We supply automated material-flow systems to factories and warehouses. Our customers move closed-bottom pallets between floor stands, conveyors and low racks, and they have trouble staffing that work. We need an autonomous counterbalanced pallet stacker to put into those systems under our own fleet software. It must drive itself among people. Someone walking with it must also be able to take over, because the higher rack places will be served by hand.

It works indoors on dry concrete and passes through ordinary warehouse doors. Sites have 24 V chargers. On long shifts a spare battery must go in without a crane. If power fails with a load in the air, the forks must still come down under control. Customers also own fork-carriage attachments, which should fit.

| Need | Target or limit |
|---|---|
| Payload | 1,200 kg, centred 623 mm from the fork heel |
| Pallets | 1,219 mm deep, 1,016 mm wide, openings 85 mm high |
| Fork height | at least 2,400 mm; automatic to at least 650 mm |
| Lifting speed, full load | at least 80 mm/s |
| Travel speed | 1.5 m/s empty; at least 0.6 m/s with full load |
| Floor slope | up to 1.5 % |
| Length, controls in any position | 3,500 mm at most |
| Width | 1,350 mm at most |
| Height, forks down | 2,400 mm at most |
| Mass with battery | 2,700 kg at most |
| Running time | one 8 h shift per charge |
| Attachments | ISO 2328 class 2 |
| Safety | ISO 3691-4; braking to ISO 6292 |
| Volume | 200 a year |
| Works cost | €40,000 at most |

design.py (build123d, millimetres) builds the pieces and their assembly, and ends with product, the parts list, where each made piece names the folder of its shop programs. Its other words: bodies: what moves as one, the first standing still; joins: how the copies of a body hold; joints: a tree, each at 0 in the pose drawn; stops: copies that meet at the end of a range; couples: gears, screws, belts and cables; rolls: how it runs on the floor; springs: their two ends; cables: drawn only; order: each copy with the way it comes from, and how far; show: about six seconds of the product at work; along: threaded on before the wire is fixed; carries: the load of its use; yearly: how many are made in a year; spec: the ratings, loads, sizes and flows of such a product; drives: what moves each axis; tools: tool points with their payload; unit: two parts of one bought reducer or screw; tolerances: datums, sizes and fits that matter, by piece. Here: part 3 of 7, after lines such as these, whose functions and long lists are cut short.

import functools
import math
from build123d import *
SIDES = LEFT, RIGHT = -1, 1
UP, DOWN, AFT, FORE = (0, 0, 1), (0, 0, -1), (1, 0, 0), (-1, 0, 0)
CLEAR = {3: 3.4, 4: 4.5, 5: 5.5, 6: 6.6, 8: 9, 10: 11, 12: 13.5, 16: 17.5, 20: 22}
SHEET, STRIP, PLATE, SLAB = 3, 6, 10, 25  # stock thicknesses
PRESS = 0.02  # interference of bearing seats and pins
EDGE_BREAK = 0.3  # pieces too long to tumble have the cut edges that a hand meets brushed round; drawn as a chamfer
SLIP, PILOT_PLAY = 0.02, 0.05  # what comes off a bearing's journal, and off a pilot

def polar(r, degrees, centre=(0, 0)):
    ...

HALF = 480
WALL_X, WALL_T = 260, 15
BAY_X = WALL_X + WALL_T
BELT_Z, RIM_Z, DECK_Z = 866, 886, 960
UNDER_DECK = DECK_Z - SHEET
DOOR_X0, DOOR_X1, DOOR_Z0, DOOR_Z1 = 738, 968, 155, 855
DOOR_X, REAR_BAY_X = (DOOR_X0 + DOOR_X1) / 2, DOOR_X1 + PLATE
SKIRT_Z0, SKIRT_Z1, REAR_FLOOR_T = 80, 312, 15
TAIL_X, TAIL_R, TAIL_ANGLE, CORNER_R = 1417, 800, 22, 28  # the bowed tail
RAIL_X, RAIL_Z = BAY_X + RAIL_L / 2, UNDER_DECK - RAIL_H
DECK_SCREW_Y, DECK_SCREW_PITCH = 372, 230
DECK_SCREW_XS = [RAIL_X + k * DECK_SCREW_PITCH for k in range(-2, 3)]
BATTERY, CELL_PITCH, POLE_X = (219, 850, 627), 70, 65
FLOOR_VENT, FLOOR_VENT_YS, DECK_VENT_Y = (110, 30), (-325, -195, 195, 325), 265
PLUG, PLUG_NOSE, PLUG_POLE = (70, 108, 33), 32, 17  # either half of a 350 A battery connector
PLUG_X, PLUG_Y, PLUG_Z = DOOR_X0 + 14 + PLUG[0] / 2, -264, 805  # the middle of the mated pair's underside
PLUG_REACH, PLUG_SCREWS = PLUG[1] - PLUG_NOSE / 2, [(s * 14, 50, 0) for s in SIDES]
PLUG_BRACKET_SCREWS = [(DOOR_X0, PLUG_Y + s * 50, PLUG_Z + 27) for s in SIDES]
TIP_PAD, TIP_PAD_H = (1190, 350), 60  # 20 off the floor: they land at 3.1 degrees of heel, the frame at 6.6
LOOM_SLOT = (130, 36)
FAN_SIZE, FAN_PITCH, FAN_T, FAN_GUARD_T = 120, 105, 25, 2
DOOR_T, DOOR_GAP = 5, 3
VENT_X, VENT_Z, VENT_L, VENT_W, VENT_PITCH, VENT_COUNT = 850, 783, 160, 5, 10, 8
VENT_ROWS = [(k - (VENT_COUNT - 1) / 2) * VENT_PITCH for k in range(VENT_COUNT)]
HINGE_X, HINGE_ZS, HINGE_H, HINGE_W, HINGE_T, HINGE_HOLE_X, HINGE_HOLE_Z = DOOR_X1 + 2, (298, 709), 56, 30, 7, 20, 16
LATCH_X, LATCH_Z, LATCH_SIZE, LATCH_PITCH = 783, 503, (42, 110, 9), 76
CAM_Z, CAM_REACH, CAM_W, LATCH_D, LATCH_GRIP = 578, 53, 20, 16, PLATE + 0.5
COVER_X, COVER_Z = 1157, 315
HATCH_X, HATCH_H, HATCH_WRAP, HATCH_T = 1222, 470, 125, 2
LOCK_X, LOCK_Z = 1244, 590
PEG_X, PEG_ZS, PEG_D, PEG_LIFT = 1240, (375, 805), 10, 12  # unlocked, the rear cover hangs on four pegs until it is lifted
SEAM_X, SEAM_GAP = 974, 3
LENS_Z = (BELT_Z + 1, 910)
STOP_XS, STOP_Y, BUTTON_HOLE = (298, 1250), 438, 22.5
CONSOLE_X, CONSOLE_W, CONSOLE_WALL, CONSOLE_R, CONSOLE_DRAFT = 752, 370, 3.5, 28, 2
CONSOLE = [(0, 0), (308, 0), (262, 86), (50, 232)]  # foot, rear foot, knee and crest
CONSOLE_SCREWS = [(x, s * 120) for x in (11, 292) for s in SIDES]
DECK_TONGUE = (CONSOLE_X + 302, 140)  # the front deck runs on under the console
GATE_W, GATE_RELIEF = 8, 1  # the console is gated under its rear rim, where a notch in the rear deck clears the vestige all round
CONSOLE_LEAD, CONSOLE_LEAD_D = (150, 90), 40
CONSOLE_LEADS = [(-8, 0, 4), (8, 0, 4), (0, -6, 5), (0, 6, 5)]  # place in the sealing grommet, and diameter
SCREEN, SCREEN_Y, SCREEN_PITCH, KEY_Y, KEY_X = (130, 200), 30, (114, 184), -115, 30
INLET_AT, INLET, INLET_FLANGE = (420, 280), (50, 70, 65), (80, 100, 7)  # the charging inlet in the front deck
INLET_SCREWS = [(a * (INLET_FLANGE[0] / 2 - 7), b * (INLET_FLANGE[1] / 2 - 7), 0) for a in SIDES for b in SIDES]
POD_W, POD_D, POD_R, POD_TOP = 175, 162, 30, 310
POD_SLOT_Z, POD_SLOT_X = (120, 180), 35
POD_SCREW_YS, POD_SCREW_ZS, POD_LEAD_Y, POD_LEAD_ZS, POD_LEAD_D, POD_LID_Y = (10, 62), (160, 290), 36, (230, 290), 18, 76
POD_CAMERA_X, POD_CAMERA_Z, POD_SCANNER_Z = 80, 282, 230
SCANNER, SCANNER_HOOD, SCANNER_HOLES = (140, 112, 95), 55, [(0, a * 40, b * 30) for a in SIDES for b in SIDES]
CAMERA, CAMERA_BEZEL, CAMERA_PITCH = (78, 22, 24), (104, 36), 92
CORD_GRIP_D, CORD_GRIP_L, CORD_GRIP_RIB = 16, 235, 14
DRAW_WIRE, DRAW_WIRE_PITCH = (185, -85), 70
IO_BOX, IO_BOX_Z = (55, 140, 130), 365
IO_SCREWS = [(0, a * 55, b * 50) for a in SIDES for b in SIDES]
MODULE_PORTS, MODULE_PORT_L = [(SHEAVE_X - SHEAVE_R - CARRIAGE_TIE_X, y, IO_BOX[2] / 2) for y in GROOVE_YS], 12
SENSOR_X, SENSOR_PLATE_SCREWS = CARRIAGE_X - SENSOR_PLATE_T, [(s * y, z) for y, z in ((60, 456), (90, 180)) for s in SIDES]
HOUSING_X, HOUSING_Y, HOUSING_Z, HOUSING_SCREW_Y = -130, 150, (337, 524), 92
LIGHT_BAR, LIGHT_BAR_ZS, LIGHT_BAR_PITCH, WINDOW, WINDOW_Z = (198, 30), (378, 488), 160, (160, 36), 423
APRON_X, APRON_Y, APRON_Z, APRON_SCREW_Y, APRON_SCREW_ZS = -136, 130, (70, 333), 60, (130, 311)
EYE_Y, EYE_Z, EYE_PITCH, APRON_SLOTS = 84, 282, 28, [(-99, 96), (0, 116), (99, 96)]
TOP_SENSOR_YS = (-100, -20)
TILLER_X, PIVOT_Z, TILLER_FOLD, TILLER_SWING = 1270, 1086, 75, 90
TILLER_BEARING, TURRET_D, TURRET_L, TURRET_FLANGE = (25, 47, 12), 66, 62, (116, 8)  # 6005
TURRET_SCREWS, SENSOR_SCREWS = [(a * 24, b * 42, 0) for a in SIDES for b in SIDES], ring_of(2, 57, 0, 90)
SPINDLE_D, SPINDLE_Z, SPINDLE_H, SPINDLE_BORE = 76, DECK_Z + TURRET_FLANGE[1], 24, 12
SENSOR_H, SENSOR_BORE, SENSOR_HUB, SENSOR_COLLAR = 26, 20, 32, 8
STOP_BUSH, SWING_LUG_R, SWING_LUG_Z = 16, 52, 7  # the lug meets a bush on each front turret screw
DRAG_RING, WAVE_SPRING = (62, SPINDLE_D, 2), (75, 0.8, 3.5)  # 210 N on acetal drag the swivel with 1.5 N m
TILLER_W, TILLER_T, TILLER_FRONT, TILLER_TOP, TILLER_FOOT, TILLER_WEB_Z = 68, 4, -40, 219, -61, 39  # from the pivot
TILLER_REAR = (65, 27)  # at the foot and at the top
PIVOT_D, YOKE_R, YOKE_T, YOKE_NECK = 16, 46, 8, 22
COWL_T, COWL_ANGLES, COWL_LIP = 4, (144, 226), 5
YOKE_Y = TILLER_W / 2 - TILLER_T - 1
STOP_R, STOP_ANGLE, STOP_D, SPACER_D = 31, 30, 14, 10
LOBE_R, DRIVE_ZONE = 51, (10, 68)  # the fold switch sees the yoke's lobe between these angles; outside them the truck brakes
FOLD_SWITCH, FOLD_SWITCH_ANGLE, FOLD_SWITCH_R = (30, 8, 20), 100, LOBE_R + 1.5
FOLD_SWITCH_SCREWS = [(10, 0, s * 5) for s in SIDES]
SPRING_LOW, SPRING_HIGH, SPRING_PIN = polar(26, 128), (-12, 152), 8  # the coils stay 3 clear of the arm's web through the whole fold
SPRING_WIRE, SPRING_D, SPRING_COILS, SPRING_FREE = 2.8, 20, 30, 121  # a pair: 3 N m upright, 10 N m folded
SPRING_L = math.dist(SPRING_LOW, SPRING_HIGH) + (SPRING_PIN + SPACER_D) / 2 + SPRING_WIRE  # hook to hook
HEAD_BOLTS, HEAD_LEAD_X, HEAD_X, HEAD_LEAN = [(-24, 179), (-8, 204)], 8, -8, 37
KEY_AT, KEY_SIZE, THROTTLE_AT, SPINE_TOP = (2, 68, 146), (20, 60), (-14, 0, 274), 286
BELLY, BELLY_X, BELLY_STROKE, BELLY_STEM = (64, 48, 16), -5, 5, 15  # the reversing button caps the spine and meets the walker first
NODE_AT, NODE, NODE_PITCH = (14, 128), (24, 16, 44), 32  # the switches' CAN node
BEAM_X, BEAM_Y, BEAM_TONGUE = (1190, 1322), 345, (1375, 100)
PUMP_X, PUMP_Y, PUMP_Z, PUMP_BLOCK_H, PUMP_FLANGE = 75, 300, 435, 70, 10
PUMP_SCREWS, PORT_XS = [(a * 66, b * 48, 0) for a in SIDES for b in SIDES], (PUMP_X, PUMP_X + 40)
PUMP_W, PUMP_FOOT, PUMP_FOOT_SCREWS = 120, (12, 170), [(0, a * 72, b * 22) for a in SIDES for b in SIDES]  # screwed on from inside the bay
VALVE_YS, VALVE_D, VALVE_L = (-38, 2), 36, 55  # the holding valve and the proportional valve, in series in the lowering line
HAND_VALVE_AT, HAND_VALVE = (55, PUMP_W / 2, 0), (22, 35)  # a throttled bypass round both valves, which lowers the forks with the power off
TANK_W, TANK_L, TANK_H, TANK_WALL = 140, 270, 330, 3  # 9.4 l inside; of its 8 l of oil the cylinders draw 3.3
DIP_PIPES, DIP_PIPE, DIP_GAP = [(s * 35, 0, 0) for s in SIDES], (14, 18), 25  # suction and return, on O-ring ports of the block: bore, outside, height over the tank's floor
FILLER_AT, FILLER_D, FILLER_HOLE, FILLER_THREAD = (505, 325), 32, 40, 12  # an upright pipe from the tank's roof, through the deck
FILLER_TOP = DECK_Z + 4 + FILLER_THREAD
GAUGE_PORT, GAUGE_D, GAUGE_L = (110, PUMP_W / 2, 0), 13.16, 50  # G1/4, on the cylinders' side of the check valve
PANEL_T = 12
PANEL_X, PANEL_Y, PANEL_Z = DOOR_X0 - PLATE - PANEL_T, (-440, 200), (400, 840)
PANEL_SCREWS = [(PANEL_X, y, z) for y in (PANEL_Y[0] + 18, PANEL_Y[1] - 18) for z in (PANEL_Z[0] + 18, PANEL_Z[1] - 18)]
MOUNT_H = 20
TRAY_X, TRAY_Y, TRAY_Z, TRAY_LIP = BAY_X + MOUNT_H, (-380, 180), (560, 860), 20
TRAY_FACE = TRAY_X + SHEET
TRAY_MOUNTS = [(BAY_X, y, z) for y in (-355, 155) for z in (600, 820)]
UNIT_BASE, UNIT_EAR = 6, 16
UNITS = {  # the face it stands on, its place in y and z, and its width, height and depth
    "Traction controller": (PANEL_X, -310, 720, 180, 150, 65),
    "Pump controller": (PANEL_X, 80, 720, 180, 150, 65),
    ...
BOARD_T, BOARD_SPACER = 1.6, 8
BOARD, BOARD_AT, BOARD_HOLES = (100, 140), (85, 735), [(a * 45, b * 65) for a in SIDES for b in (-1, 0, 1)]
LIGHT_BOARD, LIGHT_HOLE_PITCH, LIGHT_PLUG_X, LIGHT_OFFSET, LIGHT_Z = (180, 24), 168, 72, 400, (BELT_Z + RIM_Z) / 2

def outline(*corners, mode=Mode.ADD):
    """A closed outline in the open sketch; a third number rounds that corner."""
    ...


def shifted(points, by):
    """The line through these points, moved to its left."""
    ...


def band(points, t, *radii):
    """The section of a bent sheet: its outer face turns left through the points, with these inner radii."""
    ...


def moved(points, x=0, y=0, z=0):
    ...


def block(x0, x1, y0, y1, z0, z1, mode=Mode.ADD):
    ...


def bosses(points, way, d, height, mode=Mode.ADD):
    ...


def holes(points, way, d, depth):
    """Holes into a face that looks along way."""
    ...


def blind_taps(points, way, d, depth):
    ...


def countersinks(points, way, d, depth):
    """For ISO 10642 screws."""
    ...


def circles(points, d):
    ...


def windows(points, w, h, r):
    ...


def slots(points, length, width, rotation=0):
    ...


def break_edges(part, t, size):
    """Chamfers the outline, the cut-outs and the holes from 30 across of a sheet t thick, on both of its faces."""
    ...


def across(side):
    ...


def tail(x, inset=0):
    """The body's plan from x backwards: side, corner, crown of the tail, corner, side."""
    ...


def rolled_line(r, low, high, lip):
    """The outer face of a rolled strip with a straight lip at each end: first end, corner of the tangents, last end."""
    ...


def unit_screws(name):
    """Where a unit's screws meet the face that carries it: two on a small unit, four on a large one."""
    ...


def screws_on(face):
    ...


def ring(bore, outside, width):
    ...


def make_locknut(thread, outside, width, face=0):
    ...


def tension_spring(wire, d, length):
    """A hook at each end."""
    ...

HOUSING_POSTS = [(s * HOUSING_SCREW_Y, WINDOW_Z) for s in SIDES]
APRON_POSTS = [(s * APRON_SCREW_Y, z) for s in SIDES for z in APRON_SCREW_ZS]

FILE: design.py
def make_sensor_housing():
    z0, z1 = HOUSING_Z
    with BuildPart() as part:
        with BuildSketch(Plane.XZ):
            band([(SENSOR_X - 0.5, z1), (HOUSING_X, z1), (HOUSING_X, z0), (SENSOR_X - 0.5, z0)], SHEET, SHEET)
        extrude(amount=HOUSING_Y, both=True)
        with BuildSketch(Plane.YZ.offset(HOUSING_X)):
            with Locations(*[(0, z) for z in LIGHT_BAR_ZS]):
                RectangleRounded(LIGHT_BAR[0] + 4, LIGHT_BAR[1] + 4, 3)
            with Locations((0, WINDOW_Z + WINDOW[1] / 2)):  # the camera's window opens into the lower light's
                RectangleRounded(WINDOW[0], WINDOW_Z + WINDOW[1] / 2 - LIGHT_BAR_ZS[0], 6, align=(Align.CENTER, Align.MAX))
            with Locations(*SENSOR_PLATE_SCREWS[:2]):  # the sensor plate's screws pass here
                Circle(6)
            with Locations(*HOUSING_POSTS):
                Circle(CLEAR[5] / 2)
        extrude(amount=SHEET, mode=Mode.SUBTRACT)
    return part.part


def make_carriage_apron(edge=EDGE_BREAK):
    with BuildPart() as part:
        with BuildSketch(Plane.XY.offset(APRON_Z[0])):
            band([(SENSOR_X - 0.5, APRON_Y), (APRON_X, APRON_Y), (APRON_X, -APRON_Y), (SENSOR_X - 0.5, -APRON_Y)], SHEET, SHEET)
        extrude(amount=APRON_Z[1] - APRON_Z[0])
        with BuildSketch(Plane.YZ.offset(APRON_X)):
            with Locations(*[(s * EYE_Y, EYE_Z) for s in SIDES]):
                RectangleRounded(20, 46, 4)
            with Locations(*APRON_SLOTS):
                SlotOverall(22, 12, rotation=90)
            with Locations(*SENSOR_PLATE_SCREWS[2:]):  # and here
                Circle(6)
            with Locations(*APRON_POSTS):
                Circle(CLEAR[5] / 2)
        extrude(amount=SHEET, mode=Mode.SUBTRACT)
        break_edges(part, SHEET, edge)
    return part.part


def make_light_bar():
    """A lens between two end caps with two screws each."""
    (length, height), front, cap = LIGHT_BAR, HOUSING_X - SENSOR_X + 2, 13
    with BuildPart() as part:
        block(front, 0, cap - length / 2, length / 2 - cap, -height / 2, height / 2)
        fillet(part.faces().sort_by(Axis.X)[0].edges().filter_by(Axis.Y), 5)
        block(front + 3, 0, -length / 2, length / 2, -height / 2, height / 2)
        screws = [(front + 3, a * (length - cap) / 2, b * (height / 2 - 6)) for a in SIDES for b in SIDES]
        bosses(screws, FORE, 6, 2)
        holes(moved(screws, x=-2), FORE, 2.5, 1.5)
        holes([(0, s * LIGHT_BAR_PITCH / 2, 0) for s in SIDES], AFT, 4, 12)
    return part.part


def make_pallet_sensor():
    with BuildPart() as part:
        block(-40, 0, -8, 8, -21, 21)
        holes([(-40, 0, s * 9) for s in SIDES], FORE, 11, 1)
        holes([(0, 0, s * EYE_PITCH / 2) for s in SIDES], AFT, 4, 12)
    return part.part


def make_top_sensor():
    with BuildPart() as part:
        block(-12, 12, -113, 5, 0, 20)
        block(-12, 12, 5, 130, 0, 9)
        holes([(0, y, 20) for y in TOP_SENSOR_YS], UP, CLEAR[4], 20)
    return part.part


def make_carriage_module():
    depth, width, height = IO_BOX
    with BuildPart() as part:
        block(-depth, 0, -width / 2, width / 2, -height / 2, height / 2)
        fillet(part.edges().filter_by(Axis.X), 6)
        holes(MODULE_PORTS, UP, CORD_GRIP_D, MODULE_PORT_L)
        holes(IO_SCREWS, AFT, 5, 10)
    return part.part


def make_camera():
    """It looks along z; z = 0 is the back of its bezel."""
    with BuildPart() as part:
        with BuildSketch():
            RectangleRounded(*CAMERA_BEZEL, 14)
            circles([(s * CAMERA_PITCH / 2, 0) for s in SIDES], CLEAR[4])
        extrude(amount=SHEET)
        with BuildSketch():
            SlotOverall(*CAMERA[:2])
        extrude(amount=1 - CAMERA[2])
        with BuildSketch(Plane.XY.offset(SHEET)):
            SlotOverall(CAMERA[0], CAMERA[1] - 2)
        extrude(amount=-1.5, mode=Mode.SUBTRACT)
        holes([(k * 24, 0, SHEET) for k in (-1, 0, 1)], UP, 11, 3)  # lenses
    return part.part


def make_scanner():
    """It looks along x from its back at x = 0, with the window on top."""
    length, width, height = SCANNER
    with BuildPart() as part:
        with BuildSketch():
            outline((0, -width / 2), (length, -width / 2, 50), (length, width / 2, 50), (0, width / 2))
        extrude(amount=height / 2, both=True)
        with Locations((length - width / 2, 0, height / 2)):
            Cone(40, 53, SCANNER_HOOD, align=(Align.CENTER, Align.CENTER, Align.MIN))
        holes(SCANNER_HOLES, FORE, 5, 10)
    return part.part


# ---------------------------------------------------------------- scanner guards, with x pointing outward


def pod_wrap(side, edge):
    y, top = POD_W / 2, POD_TOP - SHEET
    with BuildPart() as part:
        with BuildSketch(Plane.XY.offset(SKIRT_Z0)):
            band([(0, -y), (POD_D, -y), (POD_D, y), (0, y)], SHEET, POD_R - SHEET)
        extrude(amount=top - SKIRT_Z0)
        with BuildSketch(Plane.XZ):
            outline((POD_SLOT_X, POD_SLOT_Z[0], 5), (POD_D, POD_SLOT_Z[0]), (POD_D, POD_SLOT_Z[1]), (POD_SLOT_X, POD_SLOT_Z[1], 5))
        extrude(amount=y, both=True, mode=Mode.SUBTRACT)
        block(0, POD_D, 0, -side * y, *POD_SLOT_Z, Mode.SUBTRACT)  # toward the tail the slot runs to the root
        with BuildSketch(Plane.XZ):
            with Locations((POD_CAMERA_X, POD_CAMERA_Z)):
                SlotOverall(CAMERA[0] + 1, CAMERA[1] + 1)
                with GridLocations(CAMERA_PITCH, 1, 2, 1):
                    Circle(CLEAR[4] / 2)
        extrude(amount=-side * y, mode=Mode.SUBTRACT)
        break_edges(part, SHEET, edge)
    return part.part


def make_guard_wrap_left(edge=EDGE_BREAK):
    return pod_wrap(LEFT, edge)


def make_guard_wrap_right(edge=EDGE_BREAK):
    return pod_wrap(RIGHT, edge)


def make_guard_back():
    y, top = POD_W / 2 - SHEET, POD_TOP - SHEET
    with BuildPart() as part:
        with BuildSketch(Plane.YZ):
            outline((-y, SKIRT_Z0), (y, SKIRT_Z0), (y, top), (-y, top))
            circles([(s * v, z) for s in SIDES for v in POD_SCREW_YS for z in POD_SCREW_ZS], 8)
            circles([(s * POD_LEAD_Y, z) for s in SIDES for z in POD_LEAD_ZS], POD_LEAD_D)
        extrude(amount=PLATE)
        countersinks(moved(SCANNER_HOLES, z=POD_SCANNER_Z), FORE, 5, PLATE)
        blind_taps([(PLATE / 2, s * POD_LID_Y, top) for s in SIDES], UP, 5, 9)
    return part.part


def make_guard_floor():
    y, x = POD_W / 2 - SHEET, POD_D - SHEET
    with BuildPart() as part:
        with BuildSketch():
            outline((PLATE, -y), (x, -y, POD_R - SHEET), (x, y, POD_R - SHEET), (PLATE, y))
        extrude(amount=-STRIP)
    return part.part


def make_guard_lid():
    y = POD_W / 2
    with BuildPart() as part:
        with BuildSketch():
            outline((0, -y), (POD_D, -y, POD_R), (POD_D, y, POD_R), (0, y))
            circles([(PLATE / 2, s * POD_LID_Y) for s in SIDES], CLEAR[5])
        extrude(amount=SHEET)
    return part.part


# ---------------------------------------------------------------- doors, covers and decks


def make_battery_door(edge=EDGE_BREAK):
    with BuildPart() as part:
        with BuildSketch(Plane.XZ):
            with Locations((DOOR_X, (DOOR_Z0 + DOOR_Z1) / 2)):
                RectangleRounded(DOOR_X1 - DOOR_X0 - 2 * DOOR_GAP, DOOR_Z1 - DOOR_Z0 - 2 * DOOR_GAP, 3)
            slots([(VENT_X, VENT_Z + row) for row in VENT_ROWS], VENT_L, VENT_W)
            circles([(HINGE_X - HINGE_HOLE_X, z + b * HINGE_HOLE_Z) for z in HINGE_ZS for b in SIDES], 5)
            circles([(LATCH_X, LATCH_Z + b * LATCH_PITCH / 2) for b in SIDES], CLEAR[5])
            circles([(LATCH_X, CAM_Z)], LATCH_D + 0.5)
        extrude(amount=DOOR_T / 2, both=True)
        break_edges(part, DOOR_T, edge)
    return part.part


def hinge_leaf(way):
    """A leaf on the side way of the pin, which runs along z; its back lies at y = HINGE_T."""
    with BuildPart() as part:
        with BuildSketch(Plane.XZ.offset(-HINGE_T)):
            outline((way * (HINGE_T + 0.5), -HINGE_H / 2), (way * HINGE_W, -HINGE_H / 2, 6), (way * HINGE_W, HINGE_H / 2, 6), (way * (HINGE_T + 0.5), HINGE_H / 2))
        extrude(amount=HINGE_T)
        third = HINGE_H / 6
        for z0, z1 in [(-third + 0.1, third - 0.1)] if way < 0 else [(-3 * third, -third), (third, 3 * third)]:
            bosses([(0, 0, z0)], UP, 2 * HINGE_T - 0.4, z1 - z0)
            block(0, way * (HINGE_T + 1), 0, HINGE_T - 0.5, z0, z1)
        bosses([(0, 0, -HINGE_H / 2)], UP, 6 if way > 0 else 6.1, HINGE_H, Mode.ADD if way > 0 else Mode.SUBTRACT)
        countersinks([(way * HINGE_HOLE_X, 0, b * HINGE_HOLE_Z) for b in SIDES], across(-1), 5, HINGE_T)
    return part.part


def make_door_handle():
    """A pull with a finger recess; z points out of the door."""
    width, height, depth = LATCH_SIZE
    with BuildPart() as part:
        with BuildSketch():
            RectangleRounded(width, height, 5)
        extrude(amount=depth)
        with BuildSketch(Plane.XY.offset(depth)):
            RectangleRounded(width - 14, LATCH_PITCH - 14, 4)
        extrude(amount=2 - depth, mode=Mode.SUBTRACT)
        holes([(0, b * LATCH_PITCH / 2, 0) for b in SIDES], DOWN, 5, depth - 2)
    return part.part


def make_latch_housing():
    """z points out of the door."""
    with BuildPart() as part:
        bosses([(0, 0, 0)], UP, 24, 3)
        bosses([(0, 0, 0)], DOWN, LATCH_D, LATCH_GRIP - 0.2)
        holes([(0, 0, 3)], UP, 15.1, 3)
        holes([(0, 0, 0)], UP, 12.1, LATCH_GRIP)
    return part.part


def make_latch_barrel():
    """Slotted head, shank, and a square for the cam."""
    with BuildPart() as part:
        bosses([(0, 0, 0.05)], UP, 15, 2.95)
        bosses([(0, 0, 3)], DOWN, 12, LATCH_GRIP + 3)
        block(-4, 4, -4, 4, -LATCH_GRIP, -LATCH_GRIP - DOOR_T)
        block(-1, 1, -6, 6, 1, 3, Mode.SUBTRACT)
        holes([(0, 0, -LATCH_GRIP - DOOR_T)], DOWN, 5, 10)
    return part.part


def make_latch_cam():
    with BuildPart() as part:
        with BuildSketch():
            with Locations(((CAM_W / 2 - CAM_REACH) / 2, 0)):
                SlotOverall(CAM_REACH + CAM_W / 2, CAM_W)
            Rectangle(8.3, 8.3, mode=Mode.SUBTRACT)
        extrude(amount=DOOR_T / 2, both=True)
    return part.part


def make_rear_cover(edge=EDGE_BREAK):
    with BuildPart() as part:
        with BuildSketch(Plane.XY.offset(COVER_Z)):
            band(tail(COVER_X, -SHEET), SHEET, CORNER_R, TAIL_R, CORNER_R)
        extrude(amount=BELT_Z - COVER_Z)
        for side in SIDES:
            holes([(LOCK_X, side * (HALF + SHEET), LOCK_Z)], across(side), CLEAR[8], SHEET)
            holes([(PEG_X, side * (HALF + SHEET), z) for z in PEG_ZS], across(side), PEG_D, SHEET)
            x, y = polar(HATCH_WRAP / 2 + 12, TAIL_ANGLE - 90, tail(0)[3])
            with BuildSketch(Plane((x, side * y, LOCK_Z), x_dir=UP, z_dir=(*polar(1, side * TAIL_ANGLE), 0))):
                RectangleRounded(HATCH_H - 60, 64, 10)  # service opening behind the hatch
            extrude(amount=2 * SHEET, both=True, mode=Mode.SUBTRACT)
        break_edges(part, SHEET, edge)
    return part.part


def make_cover_peg():
    """Welded in its chamfer from outside, behind the hatch, and ground flush."""
    r, end = PEG_D / 2, SHEET + PLATE
    with BuildPart() as part:
        with BuildSketch(Plane.XZ):
            outline((0, 0), (r - 1.5, 0), (r, 1.5), (r, end - 1), (r - 1, end), (0, end))
        revolve(axis=Axis.Z)
    return part.part


def make_corner_hatch(edge=EDGE_BREAK):
    start, corner, *_ = tail(HATCH_X, -SHEET - HATCH_T)
    with BuildPart() as part:
        with BuildSketch():
            band([start, corner, polar(HATCH_WRAP, 90 - TAIL_ANGLE, corner)], HATCH_T, CORNER_R + SHEET)
        extrude(amount=HATCH_H / 2, both=True)
        holes([(LOCK_X, start[1], 0)], across(-1), CLEAR[8], HATCH_T)
        break_edges(part, HATCH_T, edge)
    return part.part


def make_cover_lock():
    with BuildPart() as part:
        bosses([(0, 0, 0)], UP, 26, 5)
        block(-4, 4, -16, 16, 5, 13)
        bosses([(0, 0, 0)], DOWN, 8, HATCH_T + SHEET + PLATE)
    return part.part


def make_front_deck(edge=EDGE_BREAK):
    with BuildPart() as part:
        with BuildSketch(Plane.YZ.offset(WALL_X)):
            band([(HALF, RIM_Z), (HALF, DECK_Z), (-HALF, DECK_Z), (-HALF, RIM_Z)], SHEET, SHEET)
        extrude(amount=SEAM_X - SEAM_GAP / 2 - WALL_X)
        with BuildSketch(Plane.XY.offset(UNDER_DECK)):
            x, y = DECK_TONGUE
            outline((CONSOLE_X, -y), (x, -y, 8), (x, y, 8), (CONSOLE_X, y))
        extrude(amount=SHEET)
        holes([(x, s * DECK_SCREW_Y, DECK_Z) for x in DECK_SCREW_XS[:3] for s in SIDES], UP, CLEAR[6], SHEET)
        holes([(STOP_XS[0], s * STOP_Y, DECK_Z) for s in SIDES], UP, BUTTON_HOLE, SHEET)
        holes([(CONSOLE_X + x, y, DECK_Z) for x, y in CONSOLE_SCREWS], UP, CLEAR[4], SHEET)
        holes([(CONSOLE_X + CONSOLE_LEAD[0], CONSOLE_LEAD[1], DECK_Z)], UP, CONSOLE_LEAD_D, SHEET)
        with BuildSketch(Plane.XY.offset(UNDER_DECK)):
            with Locations(INLET_AT):
                RectangleRounded(INLET[0] + 2, INLET[1] + 2, 5)
            with Locations(*[(VENT_X, s * DECK_VENT_Y + row) for s in SIDES for row in VENT_ROWS]):
                SlotOverall(VENT_L, VENT_W)  # vents at the top of the battery bay
        extrude(amount=SHEET, mode=Mode.SUBTRACT)
        holes([(*FILLER_AT, DECK_Z)], UP, FILLER_HOLE, SHEET)
        holes(moved(INLET_SCREWS, *INLET_AT, DECK_Z), UP, CLEAR[4], SHEET)
        break_edges(part, SHEET, edge)
    return part.part


def make_charging_inlet():
    with BuildPart() as part:
        with BuildSketch():
            RectangleRounded(*INLET_FLANGE[:2], 8)
        extrude(amount=INLET_FLANGE[2])
        with BuildSketch(Plane.XY.offset(INLET_FLANGE[2])):
            RectangleRounded(INLET[0] + 10, INLET[1] + 10, 8)
        extrude(amount=3)
        with BuildSketch():
            RectangleRounded(*INLET[:2], 4)
        extrude(amount=-INLET[2])
        holes(INLET_SCREWS, DOWN, 4, INLET_FLANGE[2] - 1)
    return part.part

def make_rear_deck(edge=EDGE_BREAK):
    a, b, crown, c, d = tail(SEAM_X + SEAM_GAP / 2)
    with BuildPart() as part:
        with BuildSketch():
            x, y = (size + SEAM_GAP for size in DECK_TONGUE)
            outline(a, (*b, CORNER_R), (*crown, TAIL_R), (*c, CORNER_R), d, (d[0], y), (x, y, 10), (x, -y, 10), (a[0], -y))
            windows([(x, 0)], 2 * (CONSOLE_X + CONSOLE[1][0] + GATE_RELIEF - x), GATE_W + 4 * GATE_RELIEF, GATE_RELIEF)
            circles([(x, s * DECK_SCREW_Y) for x in DECK_SCREW_XS[3:] for s in SIDES], CLEAR[6])
            circles([(STOP_XS[1], s * STOP_Y) for s in SIDES], BUTTON_HOLE)
            circles([(TILLER_X, 0)], TURRET_D + 2)
            circles(moved(TURRET_SCREWS, x=TILLER_X), CLEAR[6])
        extrude(amount=SHEET)
        break_edges(part, SHEET, edge)
    return part.part


def make_deck_rim(edge=EDGE_BREAK):
    with BuildPart() as part:
        with BuildSketch():
            band(tail(SEAM_X + SEAM_GAP / 2), SHEET, CORNER_R - SHEET, TAIL_R - SHEET, CORNER_R - SHEET)
        extrude(amount=UNDER_DECK - RIM_Z)
        break_edges(part, SHEET, edge)
    return part.part


def make_tiller_beam():
    """Welded under the rear deck; its tongue carries the tail's light board."""
    (x0, x1), (tongue, y) = BEAM_X, BEAM_TONGUE
    with BuildPart() as part:
        with BuildSketch(Plane.XZ):
            band([(tongue, RAIL_Z), (tongue, UNDER_DECK), (x0, UNDER_DECK)], STRIP, 8)
        extrude(amount=y, both=True)
        with BuildSketch(Plane.XY.offset(UNDER_DECK)):
            outline((x0, -BEAM_Y, 5), (x1, -BEAM_Y, 20), (x1, BEAM_Y, 20), (x0, BEAM_Y, 5))
        extrude(amount=-STRIP)
        holes([(TILLER_X, 0, UNDER_DECK)], UP, TURRET_D + 0.4, STRIP)
        holes(moved(TURRET_SCREWS, x=TILLER_X, z=UNDER_DECK), UP, 6, STRIP)
        holes([(tongue, s * LIGHT_HOLE_PITCH / 2, LIGHT_Z) for s in SIDES], AFT, 3, STRIP)
    return part.part


def make_side_lens():
    with BuildPart() as part:
        with BuildSketch(Plane.XZ):
            Rectangle(SEAM_X - 0.5 - WALL_X, LENS_Z[1] - LENS_Z[0], align=Align.MIN)
        extrude(amount=SHEET / 2, both=True)
    return part.part


def make_rear_lens():
    with BuildPart() as part:
        with BuildSketch():
            band(tail(SEAM_X + 0.5, SHEET), SHEET, CORNER_R - 2 * SHEET, TAIL_R - 2 * SHEET, CORNER_R - 2 * SHEET)
        extrude(amount=LENS_Z[1] - LENS_Z[0])
    return part.part


def screen_plane():
    """The middle of the console's sloping face."""
    knee, crest = Vector(CONSOLE[2][0], 0, CONSOLE[2][1]), Vector(CONSOLE[3][0], 0, CONSOLE[3][1])
    down = (knee - crest).normalized()
    return Plane((knee + crest) / 2 + down * 10, x_dir=down, z_dir=(-down.Z, 0, down.X))


def console_form(wall):
    with BuildPart() as part:
        with BuildSketch(Plane.XZ):
            rear, knee, crest, front = shifted([*CONSOLE[1:], CONSOLE[0]], wall)
            beyond = lambda a, b: (b[0] + (b[0] - a[0]) * (b[1] + 20) / (a[1] - b[1]), -20)
            outline(beyond(crest, front), beyond(knee, rear), (*knee, 60 - wall), (*crest, CONSOLE_R + 4 - wall))
        extrude(amount=CONSOLE_W, both=True)
        for side in SIDES:
            split(bisect_by=Plane((0, side * (CONSOLE_W / 2 - wall), 0), z_dir=Vector(across(-side)).rotate(Axis.X, side * CONSOLE_DRAFT)))
        fillet([e for f in part.faces() if abs(f.normal_at().Y) > 0.9 for e in f.edges() if e.center().Z > -19], CONSOLE_R - wall)
        split(bisect_by=Plane.XY)
    return part.part


def console_core():
    """The hollow, with four cored bosses that run up into the leaning walls, for the screws from below."""
    with BuildPart() as part:
        add(console_form(CONSOLE_WALL))
        with BuildSketch():
            with Locations(*CONSOLE_SCREWS):
                Circle(4.3)
                Circle(1.75, mode=Mode.SUBTRACT)
        extrude(amount=60, taper=-0.5, mode=Mode.SUBTRACT)
    return part.part


def console_moulding():
    face = screen_plane()
    with BuildPart() as part:
        add(console_form(0))
        add(console_core(), mode=Mode.SUBTRACT)
        with BuildSketch(Plane(face.from_local_coords((0, SCREEN_Y)) - (0, 0, 50), x_dir=AFT)):  # the screen's window is drawn along the pull
            RectangleRounded((SCREEN[0] - 24) * face.x_dir.X, SCREEN[1] - 28, 4)
        extrude(amount=100, taper=-1, mode=Mode.SUBTRACT)
    return part.part


def make_console():
    face = screen_plane()
    with BuildPart() as part:
        add(console_moulding())
        holes([face.from_local_coords((a * SCREEN_PITCH[0] / 2, SCREEN_Y + b * SCREEN_PITCH[1] / 2)) for a in SIDES for b in SIDES], face.z_dir, CLEAR[4], CONSOLE_WALL)
        holes([face.from_local_coords((s * KEY_X, KEY_Y)) for s in SIDES], face.z_dir, BUTTON_HOLE, CONSOLE_WALL)
    return part.part


def make_screen():
    with BuildPart() as part:
        with BuildSketch():
            RectangleRounded(*SCREEN, 6)
            circles([(a * SCREEN_PITCH[0] / 2, b * SCREEN_PITCH[1] / 2) for a in SIDES for b in SIDES], CLEAR[4])
        extrude(amount=5)
        block(-47, 47, -78, 78, 4, 5, Mode.SUBTRACT)
        with BuildSketch():
            RectangleRounded(SCREEN[0] - 30, SCREEN[1] - 30, 4)
        extrude(amount=-30)
    return part.part


def panel_device(*profile):
    """A device for a 22 mm panel hole (IEC 60947-5-1): its head's profile above z = 0, thread and contacts below."""
    with BuildPart() as part:
        with BuildSketch(Plane.XZ):
            outline((0, -50), (10, -50), (10, -16), (11, -16), (11, 0), *profile)
        revolve(axis=Axis.Z)
    return part.part


def make_stop_button():
    return panel_device((15, 0), (15, 12), (11, 14), (11, 22), (17, 28), (20, 42), (20, 48, 3), (0, 48))


def make_key_switch():
    return panel_device((15, 0), (15, 8, 2), (8, 8), (8, 16), (0, 16))


def make_antenna():
    return panel_device((24, 0), (22, 18, 6), (0, 18))


def make_panel_nut():
    return make_locknut(22, 30, 6)


def make_grommet(hole, wall):
    r = hole / 2
    with BuildPart() as part:
        with BuildSketch(Plane.XZ):
            outline((r - 4, -2), (r + 1.5, -2), (r + 1.5, 0), (r, 0), (r, wall), (r + 3, wall), (r + 3, wall + 2), (r - 4, wall + 2))
        revolve(axis=Axis.Z)
    return part.part


def make_console_seal():
    """It grips each lead, and keeps the battery bay's air out of the console."""
    with BuildPart() as part:
        add(make_grommet(CONSOLE_LEAD_D, SHEET))
        bosses([(0, 0, -2)], UP, CONSOLE_LEAD_D - 4, SHEET + 4)
        for x, y, d in CONSOLE_LEADS:
            holes([(x, y, SHEET + 2)], UP, d, SHEET + 4)
    return part.part


def make_loom_grommet():
    with BuildPart() as part:
        for z, height, grow in ((-2, 2, 3), (0, WALL_T, 0), (WALL_T, 2, 6)):
            with BuildSketch(Plane.XY.offset(z)):
                SlotOverall(*[size + grow for size in LOOM_SLOT])
                SlotOverall(*[size - 8 for size in LOOM_SLOT], mode=Mode.SUBTRACT)
            extrude(amount=height)
    return part.part


def make_lead_bush(hole, length):
    with BuildPart() as part:
        bosses([(0, 0, 0)], UP, hole + 4, 2)
        bosses([(0, 0, 0)], DOWN, hole, length)
        holes([(0, 0, 2)], UP, hole - 3.5, length + 2)
    return part.part


def make_edge_trim():
    """It covers a bulkhead's top edge where the cables cross it."""
    with BuildPart() as part:
        with BuildSketch(Plane.XZ):
            outline((0, 0), (0, -4), (-2, -4), (-2, 3, 2), (PLATE + 2, 3, 2), (PLATE + 2, -4), (PLATE, -4), (PLATE, 0))
        extrude(amount=330, both=True)
    return part.part


# ---------------------------------------------------------------- tiller


def make_turret_housing():
    seat, body, (flange, top), depth = (TILLER_BEARING[1] - PRESS) / 2, TURRET_D / 2, TURRET_FLANGE, TILLER_BEARING[2]
    with BuildPart() as part:
        with BuildSketch(Plane.XZ):
            outline((seat + 0.5, -TURRET_L), (body - 1, -TURRET_L), (body, 1 - TURRET_L), (body, 0), (flange / 2, 0), (flange / 2, top - 1), (flange / 2 - 1, top), (seat + 0.5, top), (seat, top - 0.5),
                    (seat, top - depth), (seat - 2.5, top - depth), (seat - 2.5, depth - TURRET_L), (seat, depth - TURRET_L), (seat, 0.5 - TURRET_L))
        revolve(axis=Axis.Z)
        holes(moved(TURRET_SCREWS, z=top), UP, CLEAR[6], top)
        blind_taps(moved(SENSOR_SCREWS, z=-TURRET_L), DOWN, 4, 10)
    return part.part


def make_turret_spacer():
    return ring(TILLER_BEARING[0] + 1, 32, TURRET_FLANGE[1] + TURRET_L - 2 * TILLER_BEARING[2])


def make_stop_bush():
    return ring(CLEAR[6], STOP_BUSH, STOP_BUSH)


def make_swing_lug():
    with BuildPart() as part:
        with BuildSketch():
            y = TURRET_SCREWS[-1][0] - STOP_BUSH / 2
            outline((0, -y), (SWING_LUG_R, -y, 3), (SWING_LUG_R, y, 3), (0, y))
            circles([(0, 0)], SPINDLE_D)
        extrude(amount=PLATE)
    return part.part


def make_tiller_spindle():
    journal, bore, head = (TILLER_BEARING[0] - SLIP) / 2, SPINDLE_BORE / 2, SPINDLE_D / 2
    seats, tail_r = -TURRET_FLANGE[1] - TURRET_L, SENSOR_BORE / 2 - 0.02
    end, pilot, face = seats - SENSOR_H - SENSOR_COLLAR, DRAG_RING[0] / 2 - 0.3, WAVE_SPRING[2] + DRAG_RING[2]
    with BuildPart() as part:
        with BuildSketch(Plane.XZ):
            outline((bore, end), (tail_r - 0.5, end), (tail_r, end + 0.5), (tail_r, seats - 12), (journal - 1, seats - 12), (journal, seats - 11), (journal, 0), (15.5, 0), (15.5, 1),
                    (pilot, 1), (pilot, face), (head, face), (head, SPINDLE_H - 2), (head - 2, SPINDLE_H), (bore, SPINDLE_H))
        revolve(axis=Axis.Z)
    return part.part


def make_friction_ring():
    return ring(*DRAG_RING)


def make_wave_spring():
    (outside, t, height), bore = WAVE_SPRING, DRAG_RING[0]
    with BuildPart() as part:
        for angle in range(15, 360, 15):
            rise = (height + 0.2 - t) * (1 + math.cos(math.radians(4 * angle))) / 2
            with BuildSketch(Plane.XZ.rotated((0, 0, angle))):
                with Locations((bore / 2, rise)):
                    Rectangle((outside - bore) / 2, t, align=Align.MIN)
        loft()
    return part.part


def make_tiller_yoke():
    foot = SPINDLE_Z + SPINDLE_H - PIVOT_Z
    with BuildPart() as part:
        with BuildSketch(Plane.XZ):
            Circle(YOKE_R)
            with BuildLine():
                lobe = CenterArc((0, 0), LOBE_R, FOLD_SWITCH_ANGLE - DRIVE_ZONE[1], DRIVE_ZONE[1] - DRIVE_ZONE[0])
                Polyline(lobe @ 0, (0, 0), lobe @ 1)
            make_face()
            Rectangle(2 * YOKE_NECK, -foot, align=(Align.CENTER, Align.MAX))
            circles([(0, 0)], PIVOT_D + 0.05)
            circles([SPRING_LOW], SPRING_PIN - PRESS)
            with BuildLine() as path:
                CenterArc((0, 0), STOP_R, STOP_ANGLE - TILLER_FOLD + 0.3, TILLER_FOLD - 0.6)
            SlotArc(path.wire(), STOP_D + 0.4, mode=Mode.SUBTRACT)  # the stop runs here
        extrude(amount=YOKE_T / 2, both=True)
    return part.part


def make_tiller_cowl():
    with BuildPart() as part:
        with BuildSketch(Plane.XZ):
            band(rolled_line(YOKE_R + COWL_T, *COWL_ANGLES, COWL_LIP), COWL_T, YOKE_R)
        extrude(amount=YOKE_Y - 1, both=True)
    return part.part


FOLD_SWITCH_AT = Pos(0, TILLER_T - TILLER_W / 2, 0) * Rot(0, -FOLD_SWITCH_ANGLE, 0) * Pos(FOLD_SWITCH_R, 0, 0)


def tiller_arm(side):
    y, (foot, top) = TILLER_W / 2, TILLER_REAR
    with BuildPart() as part:  # too deep for the brake as one channel: two halves, butt-welded and ground flush
        with BuildSketch(Plane.XY.offset(TILLER_FOOT)):
            band([(foot, side * y), (TILLER_FRONT, side * y), (TILLER_FRONT, 0)][::side], TILLER_T, TILLER_T)
        extrude(amount=TILLER_TOP - TILLER_FOOT)
        with BuildSketch(Plane.XZ):
            relief = TILLER_FRONT + 3 * TILLER_T
            outline((TILLER_FRONT, TILLER_WEB_Z), (relief, TILLER_WEB_Z, 2), (relief, -20, 30), (5, TILLER_FOOT, 20), (foot, TILLER_FOOT, 8), (foot, -25, 40), (top, TILLER_TOP), (TILLER_FRONT, TILLER_TOP))
            circles([(0, 0), polar(STOP_R, STOP_ANGLE)], CLEAR[8])
            circles([SPRING_HIGH], CLEAR[5])
            circles(HEAD_BOLTS, CLEAR[6])
        extrude(amount=y, both=True, mode=Mode.INTERSECT)
        if side == RIGHT:
            holes([(NODE_AT[0], y, NODE_AT[1] + s * NODE_PITCH / 2) for s in SIDES], across(1), CLEAR[4], TILLER_T)
        else:
            holes([(FOLD_SWITCH_AT * Pos(p)).position for p in FOLD_SWITCH_SCREWS], across(1), CLEAR[3], TILLER_T)
    return part.part


def make_tiller_arm_left():
    return tiller_arm(LEFT)


def make_tiller_arm_right():
    return tiller_arm(RIGHT)


def cross_pin(d, thread, lead_in=0):
    length = TILLER_W - 2 * TILLER_T
    with BuildPart() as part:
        Cylinder(d / 2, length)
        if lead_in:
            chamfer(part.edges().filter_by(GeomType.CIRCLE), lead_in)
        for way in (UP, DOWN):
            blind_taps([(0, 0, way[2] * length / 2)], way, thread, 2 * thread)
    return part.part


def make_tiller_pivot():
    return cross_pin(PIVOT_D, 8, 0.5)


def make_tiller_stop():
    return cross_pin(STOP_D, 8, 0.5)


def make_tiller_spacer():
    return cross_pin(SPACER_D, 5)


def make_tiller_spring():
    return tension_spring(SPRING_WIRE, SPRING_D, SPRING_L)


def make_fold_switch():
    """It senses at x = 0, and its back lies on y = 0."""
    with BuildPart() as part:
        Box(*FOLD_SWITCH, align=(Align.MIN, Align.MIN, Align.CENTER))
        holes(FOLD_SWITCH_SCREWS, across(-1), 3, FOLD_SWITCH[1] - 1)
    return part.part


HEAD = Plane(Pos(HEAD_X, 0, TILLER_TOP) * Rot(0, HEAD_LEAN, 0))
HEAD_ROWS = [(32, 24, 2, 112, 58), (66, HEAD_LEAN, 4, 244, 50), (100, HEAD_LEAN, 6, 326, 42), (126, HEAD_LEAN, 6, 346, 38), (KEY_AT[2], HEAD_LEAN, 6, 344, 36)]  # rise, lean, offset, width, depth
SPINE_ROWS = [(8, -14, 14, 26), (80, -12, 30, 42), (160, -10, 44, 58), (240, -8, 50, 60), (SPINE_TOP, -8, 50, 60)]  # rise, offset, width, depth
SPINE_PADS = [(225, 26), (264, 36)]  # rise and length of the key and the display on its face
GRIP, GRIP_D = [(6, 150, 112), (7, 160, 160), (7, 160, 200), (3, 135, 230), (-3, 80, 240), (-6, 10, 242)], 30


def head_body(wall):
    with BuildPart() as part:
        with BuildSketch(Plane.XY.offset(TILLER_TOP + wall)):
            with Locations(((TILLER_FRONT + TILLER_REAR[1]) / 2, 0)):
                RectangleRounded(TILLER_REAR[1] - TILLER_FRONT - 2 * wall, TILLER_W - 2 * wall, 10 - wall)
        for rise, lean, offset_x, width, depth in HEAD_ROWS[:-1] if wall else HEAD_ROWS:
            with BuildSketch(Plane(Pos(HEAD.from_local_coords((offset_x, 0, rise))) * Rot(0, lean, 0))):
                RectangleRounded(depth - 2 * wall, width - (6 if rise > 60 else 3) * wall, 0.45 * depth - wall)
        loft()
    return part.part


def make_tiller_head():
    """A catalogue head with looped grips on a hollow body; the origin is the tiller's pivot."""
    y = TILLER_W / 2 - TILLER_T - 0.2
    at = HEAD.from_local_coords
    with BuildPart() as part:
        add(head_body(0))
        for rise, offset_x, width, depth in SPINE_ROWS:
            with BuildSketch(Plane(HEAD.location * Pos(offset_x, 0, rise))):
                RectangleRounded(depth, width, 6)
        loft(ruled=True)
        with BuildSketch(Plane(at((SPINE_ROWS[-1][1], 0, 0)), x_dir=HEAD.z_dir, z_dir=-HEAD.x_dir)):
            for rise, length in SPINE_PADS:
                with Locations((rise, 0)):
                    RectangleRounded(length, 34, 5)
        extrude(amount=SPINE_ROWS[-1][3] / 2 + 2.5)
        for side in SIDES:
            with BuildLine() as path:
                Spline(*[at((x, side * v, z)) for x, v, z in GRIP])
            with BuildSketch(Plane(path.line @ 0, z_dir=path.line % 0)):
                Circle(GRIP_D / 2)
            sweep(path=path.line)
        with BuildSketch(Plane.XY.offset(TILLER_TOP)):
            outline((TILLER_FRONT + TILLER_T + 0.2, -y, 5), (TILLER_REAR[1] - 5, -y, 5), (TILLER_REAR[1] - 5, y, 5), (TILLER_FRONT + TILLER_T + 0.2, y, 5))
        extrude(amount=-52)
        add(head_body(4), mode=Mode.SUBTRACT)
        holes([(HEAD_LEAD_X, 0, TILLER_TOP - 52)], DOWN, 14, 62)
        holes([(x, y, z) for x, z in HEAD_BOLTS], across(1), CLEAR[6], 2 * y)
        with Locations(*[HEAD.location * Pos(KEY_AT[0], s * KEY_AT[1], KEY_AT[2]) for s in SIDES]):
            Box(KEY_SIZE[0] - 4, KEY_SIZE[1] - 4, 44, mode=Mode.SUBTRACT)
        holes([at((-4, 0, SPINE_TOP - 5))], HEAD.z_dir, 24, 160)  # way for the leads
        holes([at((THROTTLE_AT[0], 40, THROTTLE_AT[2]))], across(1), 12, 80)
        holes([at((BELLY_X, 0, SPINE_TOP))], HEAD.z_dir, 12, 10)
    return part.part


def make_tiller_key():
    with BuildPart() as part:
        Box(*KEY_SIZE, 14, align=(Align.CENTER, Align.CENTER, Align.MIN))
        fillet(part.faces().sort_by(Axis.Z)[-1].edges(), 4)
        Box(KEY_SIZE[0] - 4, KEY_SIZE[1] - 4, 11, align=(Align.CENTER, Align.CENTER, Align.MAX))
    return part.part


def make_throttle():
    with BuildPart() as part:
        bosses([(0, 0, 0)], UP, 38, 34)
        fillet(part.edges().sort_by(Axis.Z)[-1], 10)
        bosses([(0, 0, 0)], DOWN, 12, 13)
    return part.part


def make_belly_button():
    with BuildPart() as part:
        with BuildSketch():
            RectangleRounded(*BELLY[:2], 8)
        extrude(amount=BELLY[2])
        fillet(part.faces().sort_by(Axis.Z)[-1].edges(), 6)
        bosses([(0, 0, 0)], DOWN, 12, BELLY_STEM)
    return part.part


def make_tiller_node():
    with BuildPart() as part:
        Box(*NODE, align=(Align.CENTER, Align.MAX, Align.CENTER))
        holes([(0, 0, s * NODE_PITCH / 2) for s in SIDES], across(1), 4, 8)
    return part.part


def make_angle_sensor():
    with BuildPart() as part:
        bosses([(0, 0, 0)], DOWN, TURRET_D, SENSOR_H)
        holes([(0, 0, 0)], UP, 44, SENSOR_H / 2)
        holes([(0, 0, 0)], UP, SENSOR_HUB + 0.1, SENSOR_H)
        holes(SENSOR_SCREWS, UP, CLEAR[4], SENSOR_H)
    return part.part


def make_sensor_rotor():
    """Its collar stands out under the case and takes a set screw."""
    with BuildPart() as part:
        add(ring(SENSOR_BORE, SENSOR_HUB, SENSOR_COLLAR + SENSOR_H / 2))
        holes([(SENSOR_HUB / 2, 0, SENSOR_COLLAR / 2)], AFT, 4, SENSOR_HUB / 2)
    return part.part


# ---------------------------------------------------------------- power and electronics


def make_power_panel():
    with BuildPart() as part:
        with BuildSketch(Plane.YZ):
            with Locations((sum(PANEL_Y) / 2, sum(PANEL_Z) / 2)):
                RectangleRounded(PANEL_Y[1] - PANEL_Y[0], PANEL_Z[1] - PANEL_Z[0], 8)
            circles([p[1:] for p in PANEL_SCREWS], CLEAR[8])
            circles([p[1:] for p in screws_on(PANEL_X)], 5)
        extrude(amount=PANEL_T)
    return part.part


def make_computer_tray():
    with BuildPart() as part:
        with BuildSketch(Plane.XZ.offset(-TRAY_Y[1])):
            band([(TRAY_LIP, TRAY_Z[1]), (0, TRAY_Z[1]), (0, TRAY_Z[0]), (TRAY_LIP, TRAY_Z[0])], SHEET, SHEET)
        extrude(amount=TRAY_Y[1] - TRAY_Y[0])
        holes([(0, *p[1:]) for p in TRAY_MOUNTS], FORE, CLEAR[6], SHEET)
        holes([(0, *p[1:]) for p in screws_on(TRAY_FACE)], FORE, CLEAR[5], SHEET)
        holes([(0, BOARD_AT[0] + y, BOARD_AT[1] + z) for y, z in BOARD_HOLES], FORE, 3, SHEET)
    return part.part


def make_unit(name, fins=0):
    """A bought unit on a base with ears; z points away from what carries it."""
    _, y, z, width, height, depth = UNITS[name]
    with BuildPart() as part:
        with BuildSketch():
            RectangleRounded(width, height, 4)
            circles([(p[1] - y, p[2] - z) for p in unit_screws(name)], CLEAR[5])
        extrude(amount=UNIT_BASE)
        with BuildSketch():
            RectangleRounded(width - 2 * UNIT_EAR, height, 36 if name == "Horn" else 4)
        extrude(amount=depth)
        if fins:
            with Locations(*[((k - (fins - 1) / 2) * 12, height / 4, depth) for k in range(fins)]):
                Box(7, height / 2, 30, mode=Mode.SUBTRACT)
    return part.part


def make_interface_board():
    with BuildPart() as part:
        with BuildSketch():
            RectangleRounded(*BOARD, 3)
            circles(BOARD_HOLES, 3.2)
        extrude(amount=BOARD_T)
    return part.part


def make_light_board():
    with BuildPart() as part:
        with BuildSketch():
            RectangleRounded(*LIGHT_BOARD, 3)
            circles([(s * LIGHT_HOLE_PITCH / 2, 0) for s in SIDES], 3.2)
        extrude(amount=BOARD_T)
    return part.part


def make_battery():
    depth, length, height = BATTERY
    with BuildPart() as part:
        block(-depth / 2, depth / 2, -length / 2, length / 2, 0, height)
        block(4 - depth / 2, depth / 2 - 4, 4 - length / 2, length / 2 - 4, height - 35, height, Mode.SUBTRACT)
        cells = [(k - 5.5) * CELL_PITCH for k in range(12)]
        with Locations(*[(0, y, height - 35) for y in cells]):
            Box(depth - 14, 66, 20)
        bosses([(0, y, height - 25) for y in cells], UP, 24, 6)  # relief valves
        with Locations(*[(-(-1) ** k * POLE_X, y + CELL_PITCH / 2, height - 20) for k, y in enumerate(cells[:-1])]):
            Box(26, 96, 14)  # links
        bosses([(POLE_X, y, height - 25) for y in (cells[0], cells[-1])], UP, 26, 20)
        for side in SIDES:
            holes([(a * 35, side * length / 2, height - 22) for a in SIDES], across(side), 22, 4)  # for a hook
    return part.part


def connector_half(side):
    """Its cables leave toward side; the noses of the two halves lie over each other."""
    width, _, height = PLUG
    with BuildPart() as part:
        block(-width / 2, width / 2, side * PLUG_NOSE / 2, side * PLUG_REACH, 0, height)
        block(-width / 2, width / 2, -PLUG_NOSE / 2, PLUG_NOSE / 2, height / 2, height * (1 - side) / 2)
        if side == RIGHT:
            holes(moved(PLUG_SCREWS, z=height), UP, CLEAR[6], height)
        else:
            with BuildSketch(Plane.XY.offset(height)):  # the handle
                with Locations((0, -PLUG_REACH)):
                    RectangleRounded(width + 10, 90, 12)
                windows([(0, -PLUG_REACH - 18)], width - 6, 30, 6)
            extrude(amount=8)
    return part.part


def make_battery_plug():
    return connector_half(LEFT)


def make_battery_socket():
    return connector_half(RIGHT)


def make_plug_bracket():
    with BuildPart() as part:
        with BuildSketch(Plane.XZ):
            band([(DOOR_X0, PLUG_Z + 42), (DOOR_X0, PLUG_Z - STRIP), (PLUG_X + PLUG[0] / 2, PLUG_Z - STRIP)], STRIP, STRIP)
        extrude(amount=70, both=True)
        holes(moved(PLUG_BRACKET_SCREWS, y=-PLUG_Y), FORE, CLEAR[5], STRIP)
        holes(moved(PLUG_SCREWS, x=PLUG_X, z=PLUG_Z), UP, 6, STRIP)
    return part.part


def make_valve_block():
    with BuildPart() as part:
        block(0, 2 * PUMP_X, -PUMP_W / 2, PUMP_W / 2, -PUMP_BLOCK_H / 2, PUMP_BLOCK_H / 2)
        block(0, PUMP_FOOT[0], -PUMP_FOOT[1] / 2, PUMP_FOOT[1] / 2, -PUMP_BLOCK_H / 2, PUMP_BLOCK_H / 2)
        bosses([(2 * PUMP_X, y, 0) for y in VALVE_YS], AFT, VALVE_D, VALVE_L)
        bosses([(2 * PUMP_X, 42, 0)], AFT, 22, 30)  # relief valve
        bosses([HAND_VALVE_AT], across(1), *HAND_VALVE)
        bosses([(x, -PUMP_W / 2, 0) for x in PORT_XS], across(-1), 22, 20)  # G3/8 ports
        holes(moved(DIP_PIPES, x=PUMP_X, z=-PUMP_BLOCK_H / 2), DOWN, DIP_PIPE[0], 20)
        holes(PUMP_FOOT_SCREWS, FORE, CLEAR[8], PUMP_FOOT[0])
        holes([GAUGE_PORT], across(1), GAUGE_D, 14)
        for side in SIDES:
            holes(moved(PUMP_SCREWS, x=PUMP_X, z=side * PUMP_BLOCK_H / 2), (0, 0, side), 6, 12)
    return part.part


def make_pressure_sensor():
    with BuildPart() as part:
        with BuildSketch():
            RegularPolygon(11, 6, major_radius=False)
        extrude(amount=10)
        bosses([(0, 0, 0)], UP, 21, GAUGE_L)
        bosses([(0, 0, 0)], DOWN, GAUGE_D, 12)
    return part.part


def pump_flange(way):
    with BuildPart() as part:
        with BuildSketch():
            RectangleRounded(2 * PUMP_X - 2, 118, 8)
            circles(PUMP_SCREWS, CLEAR[6])
        extrude(amount=way * PUMP_FLANGE)
    return part.part


def make_pump_motor():
    with BuildPart() as part:
        add(pump_flange(1))
        bosses([(0, 0, 0)], UP, 118, 200)
        bosses([(0, 0, 200)], UP, 124, 40)
        bosses([(s * 30, 0, 240) for s in SIDES], UP, 16, 14)
    return part.part


FILLER_MOUTH = (FILLER_AT[0] - BAY_X - PUMP_X, FILLER_AT[1] - PUMP_Y, FILLER_TOP - PUMP_Z + PUMP_BLOCK_H / 2)


def tank_form(wall):
    """Two flutes let a key reach the rear screws of its flange."""
    with BuildPart() as part:
        with BuildSketch(Plane.XY.offset(-PUMP_FLANGE - wall)):
            with Locations(((TANK_L - TANK_W) / 2, 0)):
                SlotOverall(TANK_L - 2 * wall, TANK_W - 2 * wall)
        extrude(amount=PUMP_FLANGE + 2 * wall - TANK_H)
        fillet(part.faces().sort_by(Axis.Z)[0].edges(), 20 - wall)
        with BuildSketch():
            with Locations(*[(x, y + math.copysign(20, y)) for x, y, _ in PUMP_SCREWS if x > 0]):
                SlotOverall(58 + 2 * wall, 18 + 2 * wall, rotation=90)
        extrude(amount=-TANK_H, mode=Mode.SUBTRACT)
    return part.part


def make_oil_tank():
    rise, dip = FILLER_MOUTH[2] + PUMP_FLANGE, TANK_H - TANK_WALL - DIP_GAP
    with BuildPart() as part:
        add(tank_form(0))
        add(pump_flange(-1))
        bosses([FILLER_MOUTH], DOWN, FILLER_D, rise)
        add(tank_form(TANK_WALL), mode=Mode.SUBTRACT)
        holes([FILLER_MOUTH], UP, FILLER_D - 2 * TANK_WALL, rise + TANK_WALL)
        bosses(DIP_PIPES, DOWN, DIP_PIPE[1], dip)
        holes(DIP_PIPES, UP, DIP_PIPE[0], dip)
    return part.part


def make_filler_cap():
    with BuildPart() as part:
        bosses([(0, 0, -FILLER_THREAD)], UP, FILLER_D + 12, FILLER_THREAD + 4)
        fillet(part.edges().sort_by(Axis.Z)[-1], 3)
        holes([(0, 0, 0)], UP, FILLER_D, FILLER_THREAD)
    return part.part


def make_fan():
    with BuildPart() as part:
        with BuildSketch():
            RectangleRounded(FAN_SIZE, FAN_SIZE, 6)
            circles([(0, 0)], FAN_SIZE - 6)
            circles([(a * FAN_PITCH / 2, b * FAN_PITCH / 2) for a in SIDES for b in SIDES], CLEAR[4])
            Circle(22)
            with PolarLocations(FAN_SIZE / 4, 7):
                Rectangle(FAN_SIZE / 2 - 4, 5)
        extrude(amount=FAN_T)
    return part.part


def make_fan_guard():
    with BuildPart() as part:
        with BuildSketch():
            RectangleRounded(FAN_SIZE, FAN_SIZE, 6)
            circles([(a * FAN_PITCH / 2, b * FAN_PITCH / 2) for a in SIDES for b in SIDES], CLEAR[4])
            slots([(0, 7 * k) for k in range(-6, 7)], 90, 5)
        extrude(amount=FAN_GUARD_T)
    return part.part


def make_tray_mount():
    with BuildPart() as part:
        bosses([(0, 0, 0)], UP, 25, MOUNT_H)
        bosses([(0, 0, 0)], DOWN, 6, 12)
        holes([(0, 0, MOUNT_H)], UP, 6, 11)
    return part.part


def make_tip_pad():
    with BuildPart() as part:
        bosses([(0, 0, 0)], DOWN, 80, TIP_PAD_H)
        fillet(part.edges().sort_by(Axis.Z)[0], 10)
        bosses([(0, 0, 0)], UP, 16, REAR_FLOOR_T - 1)
    return part.part


def make_height_encoder():
    with BuildPart() as part:
        with BuildSketch():
            RectangleRounded(70, DRAW_WIRE_PITCH + UNIT_EAR, 4)
            circles([(0, s * DRAW_WIRE_PITCH / 2) for s in SIDES], CLEAR[5])
        extrude(amount=UNIT_BASE)
        block(-35, 35, -26, 26, 0, 80)
        bosses([(0, 0, 80)], UP, 14, 12)
    return part.part


def make_wire_eye():
    with BuildPart() as part:
        bosses([(0, 0, 0)], UP, 12, 14)
        bosses([(0, 0, 0)], DOWN, 6, 10)
    return part.part
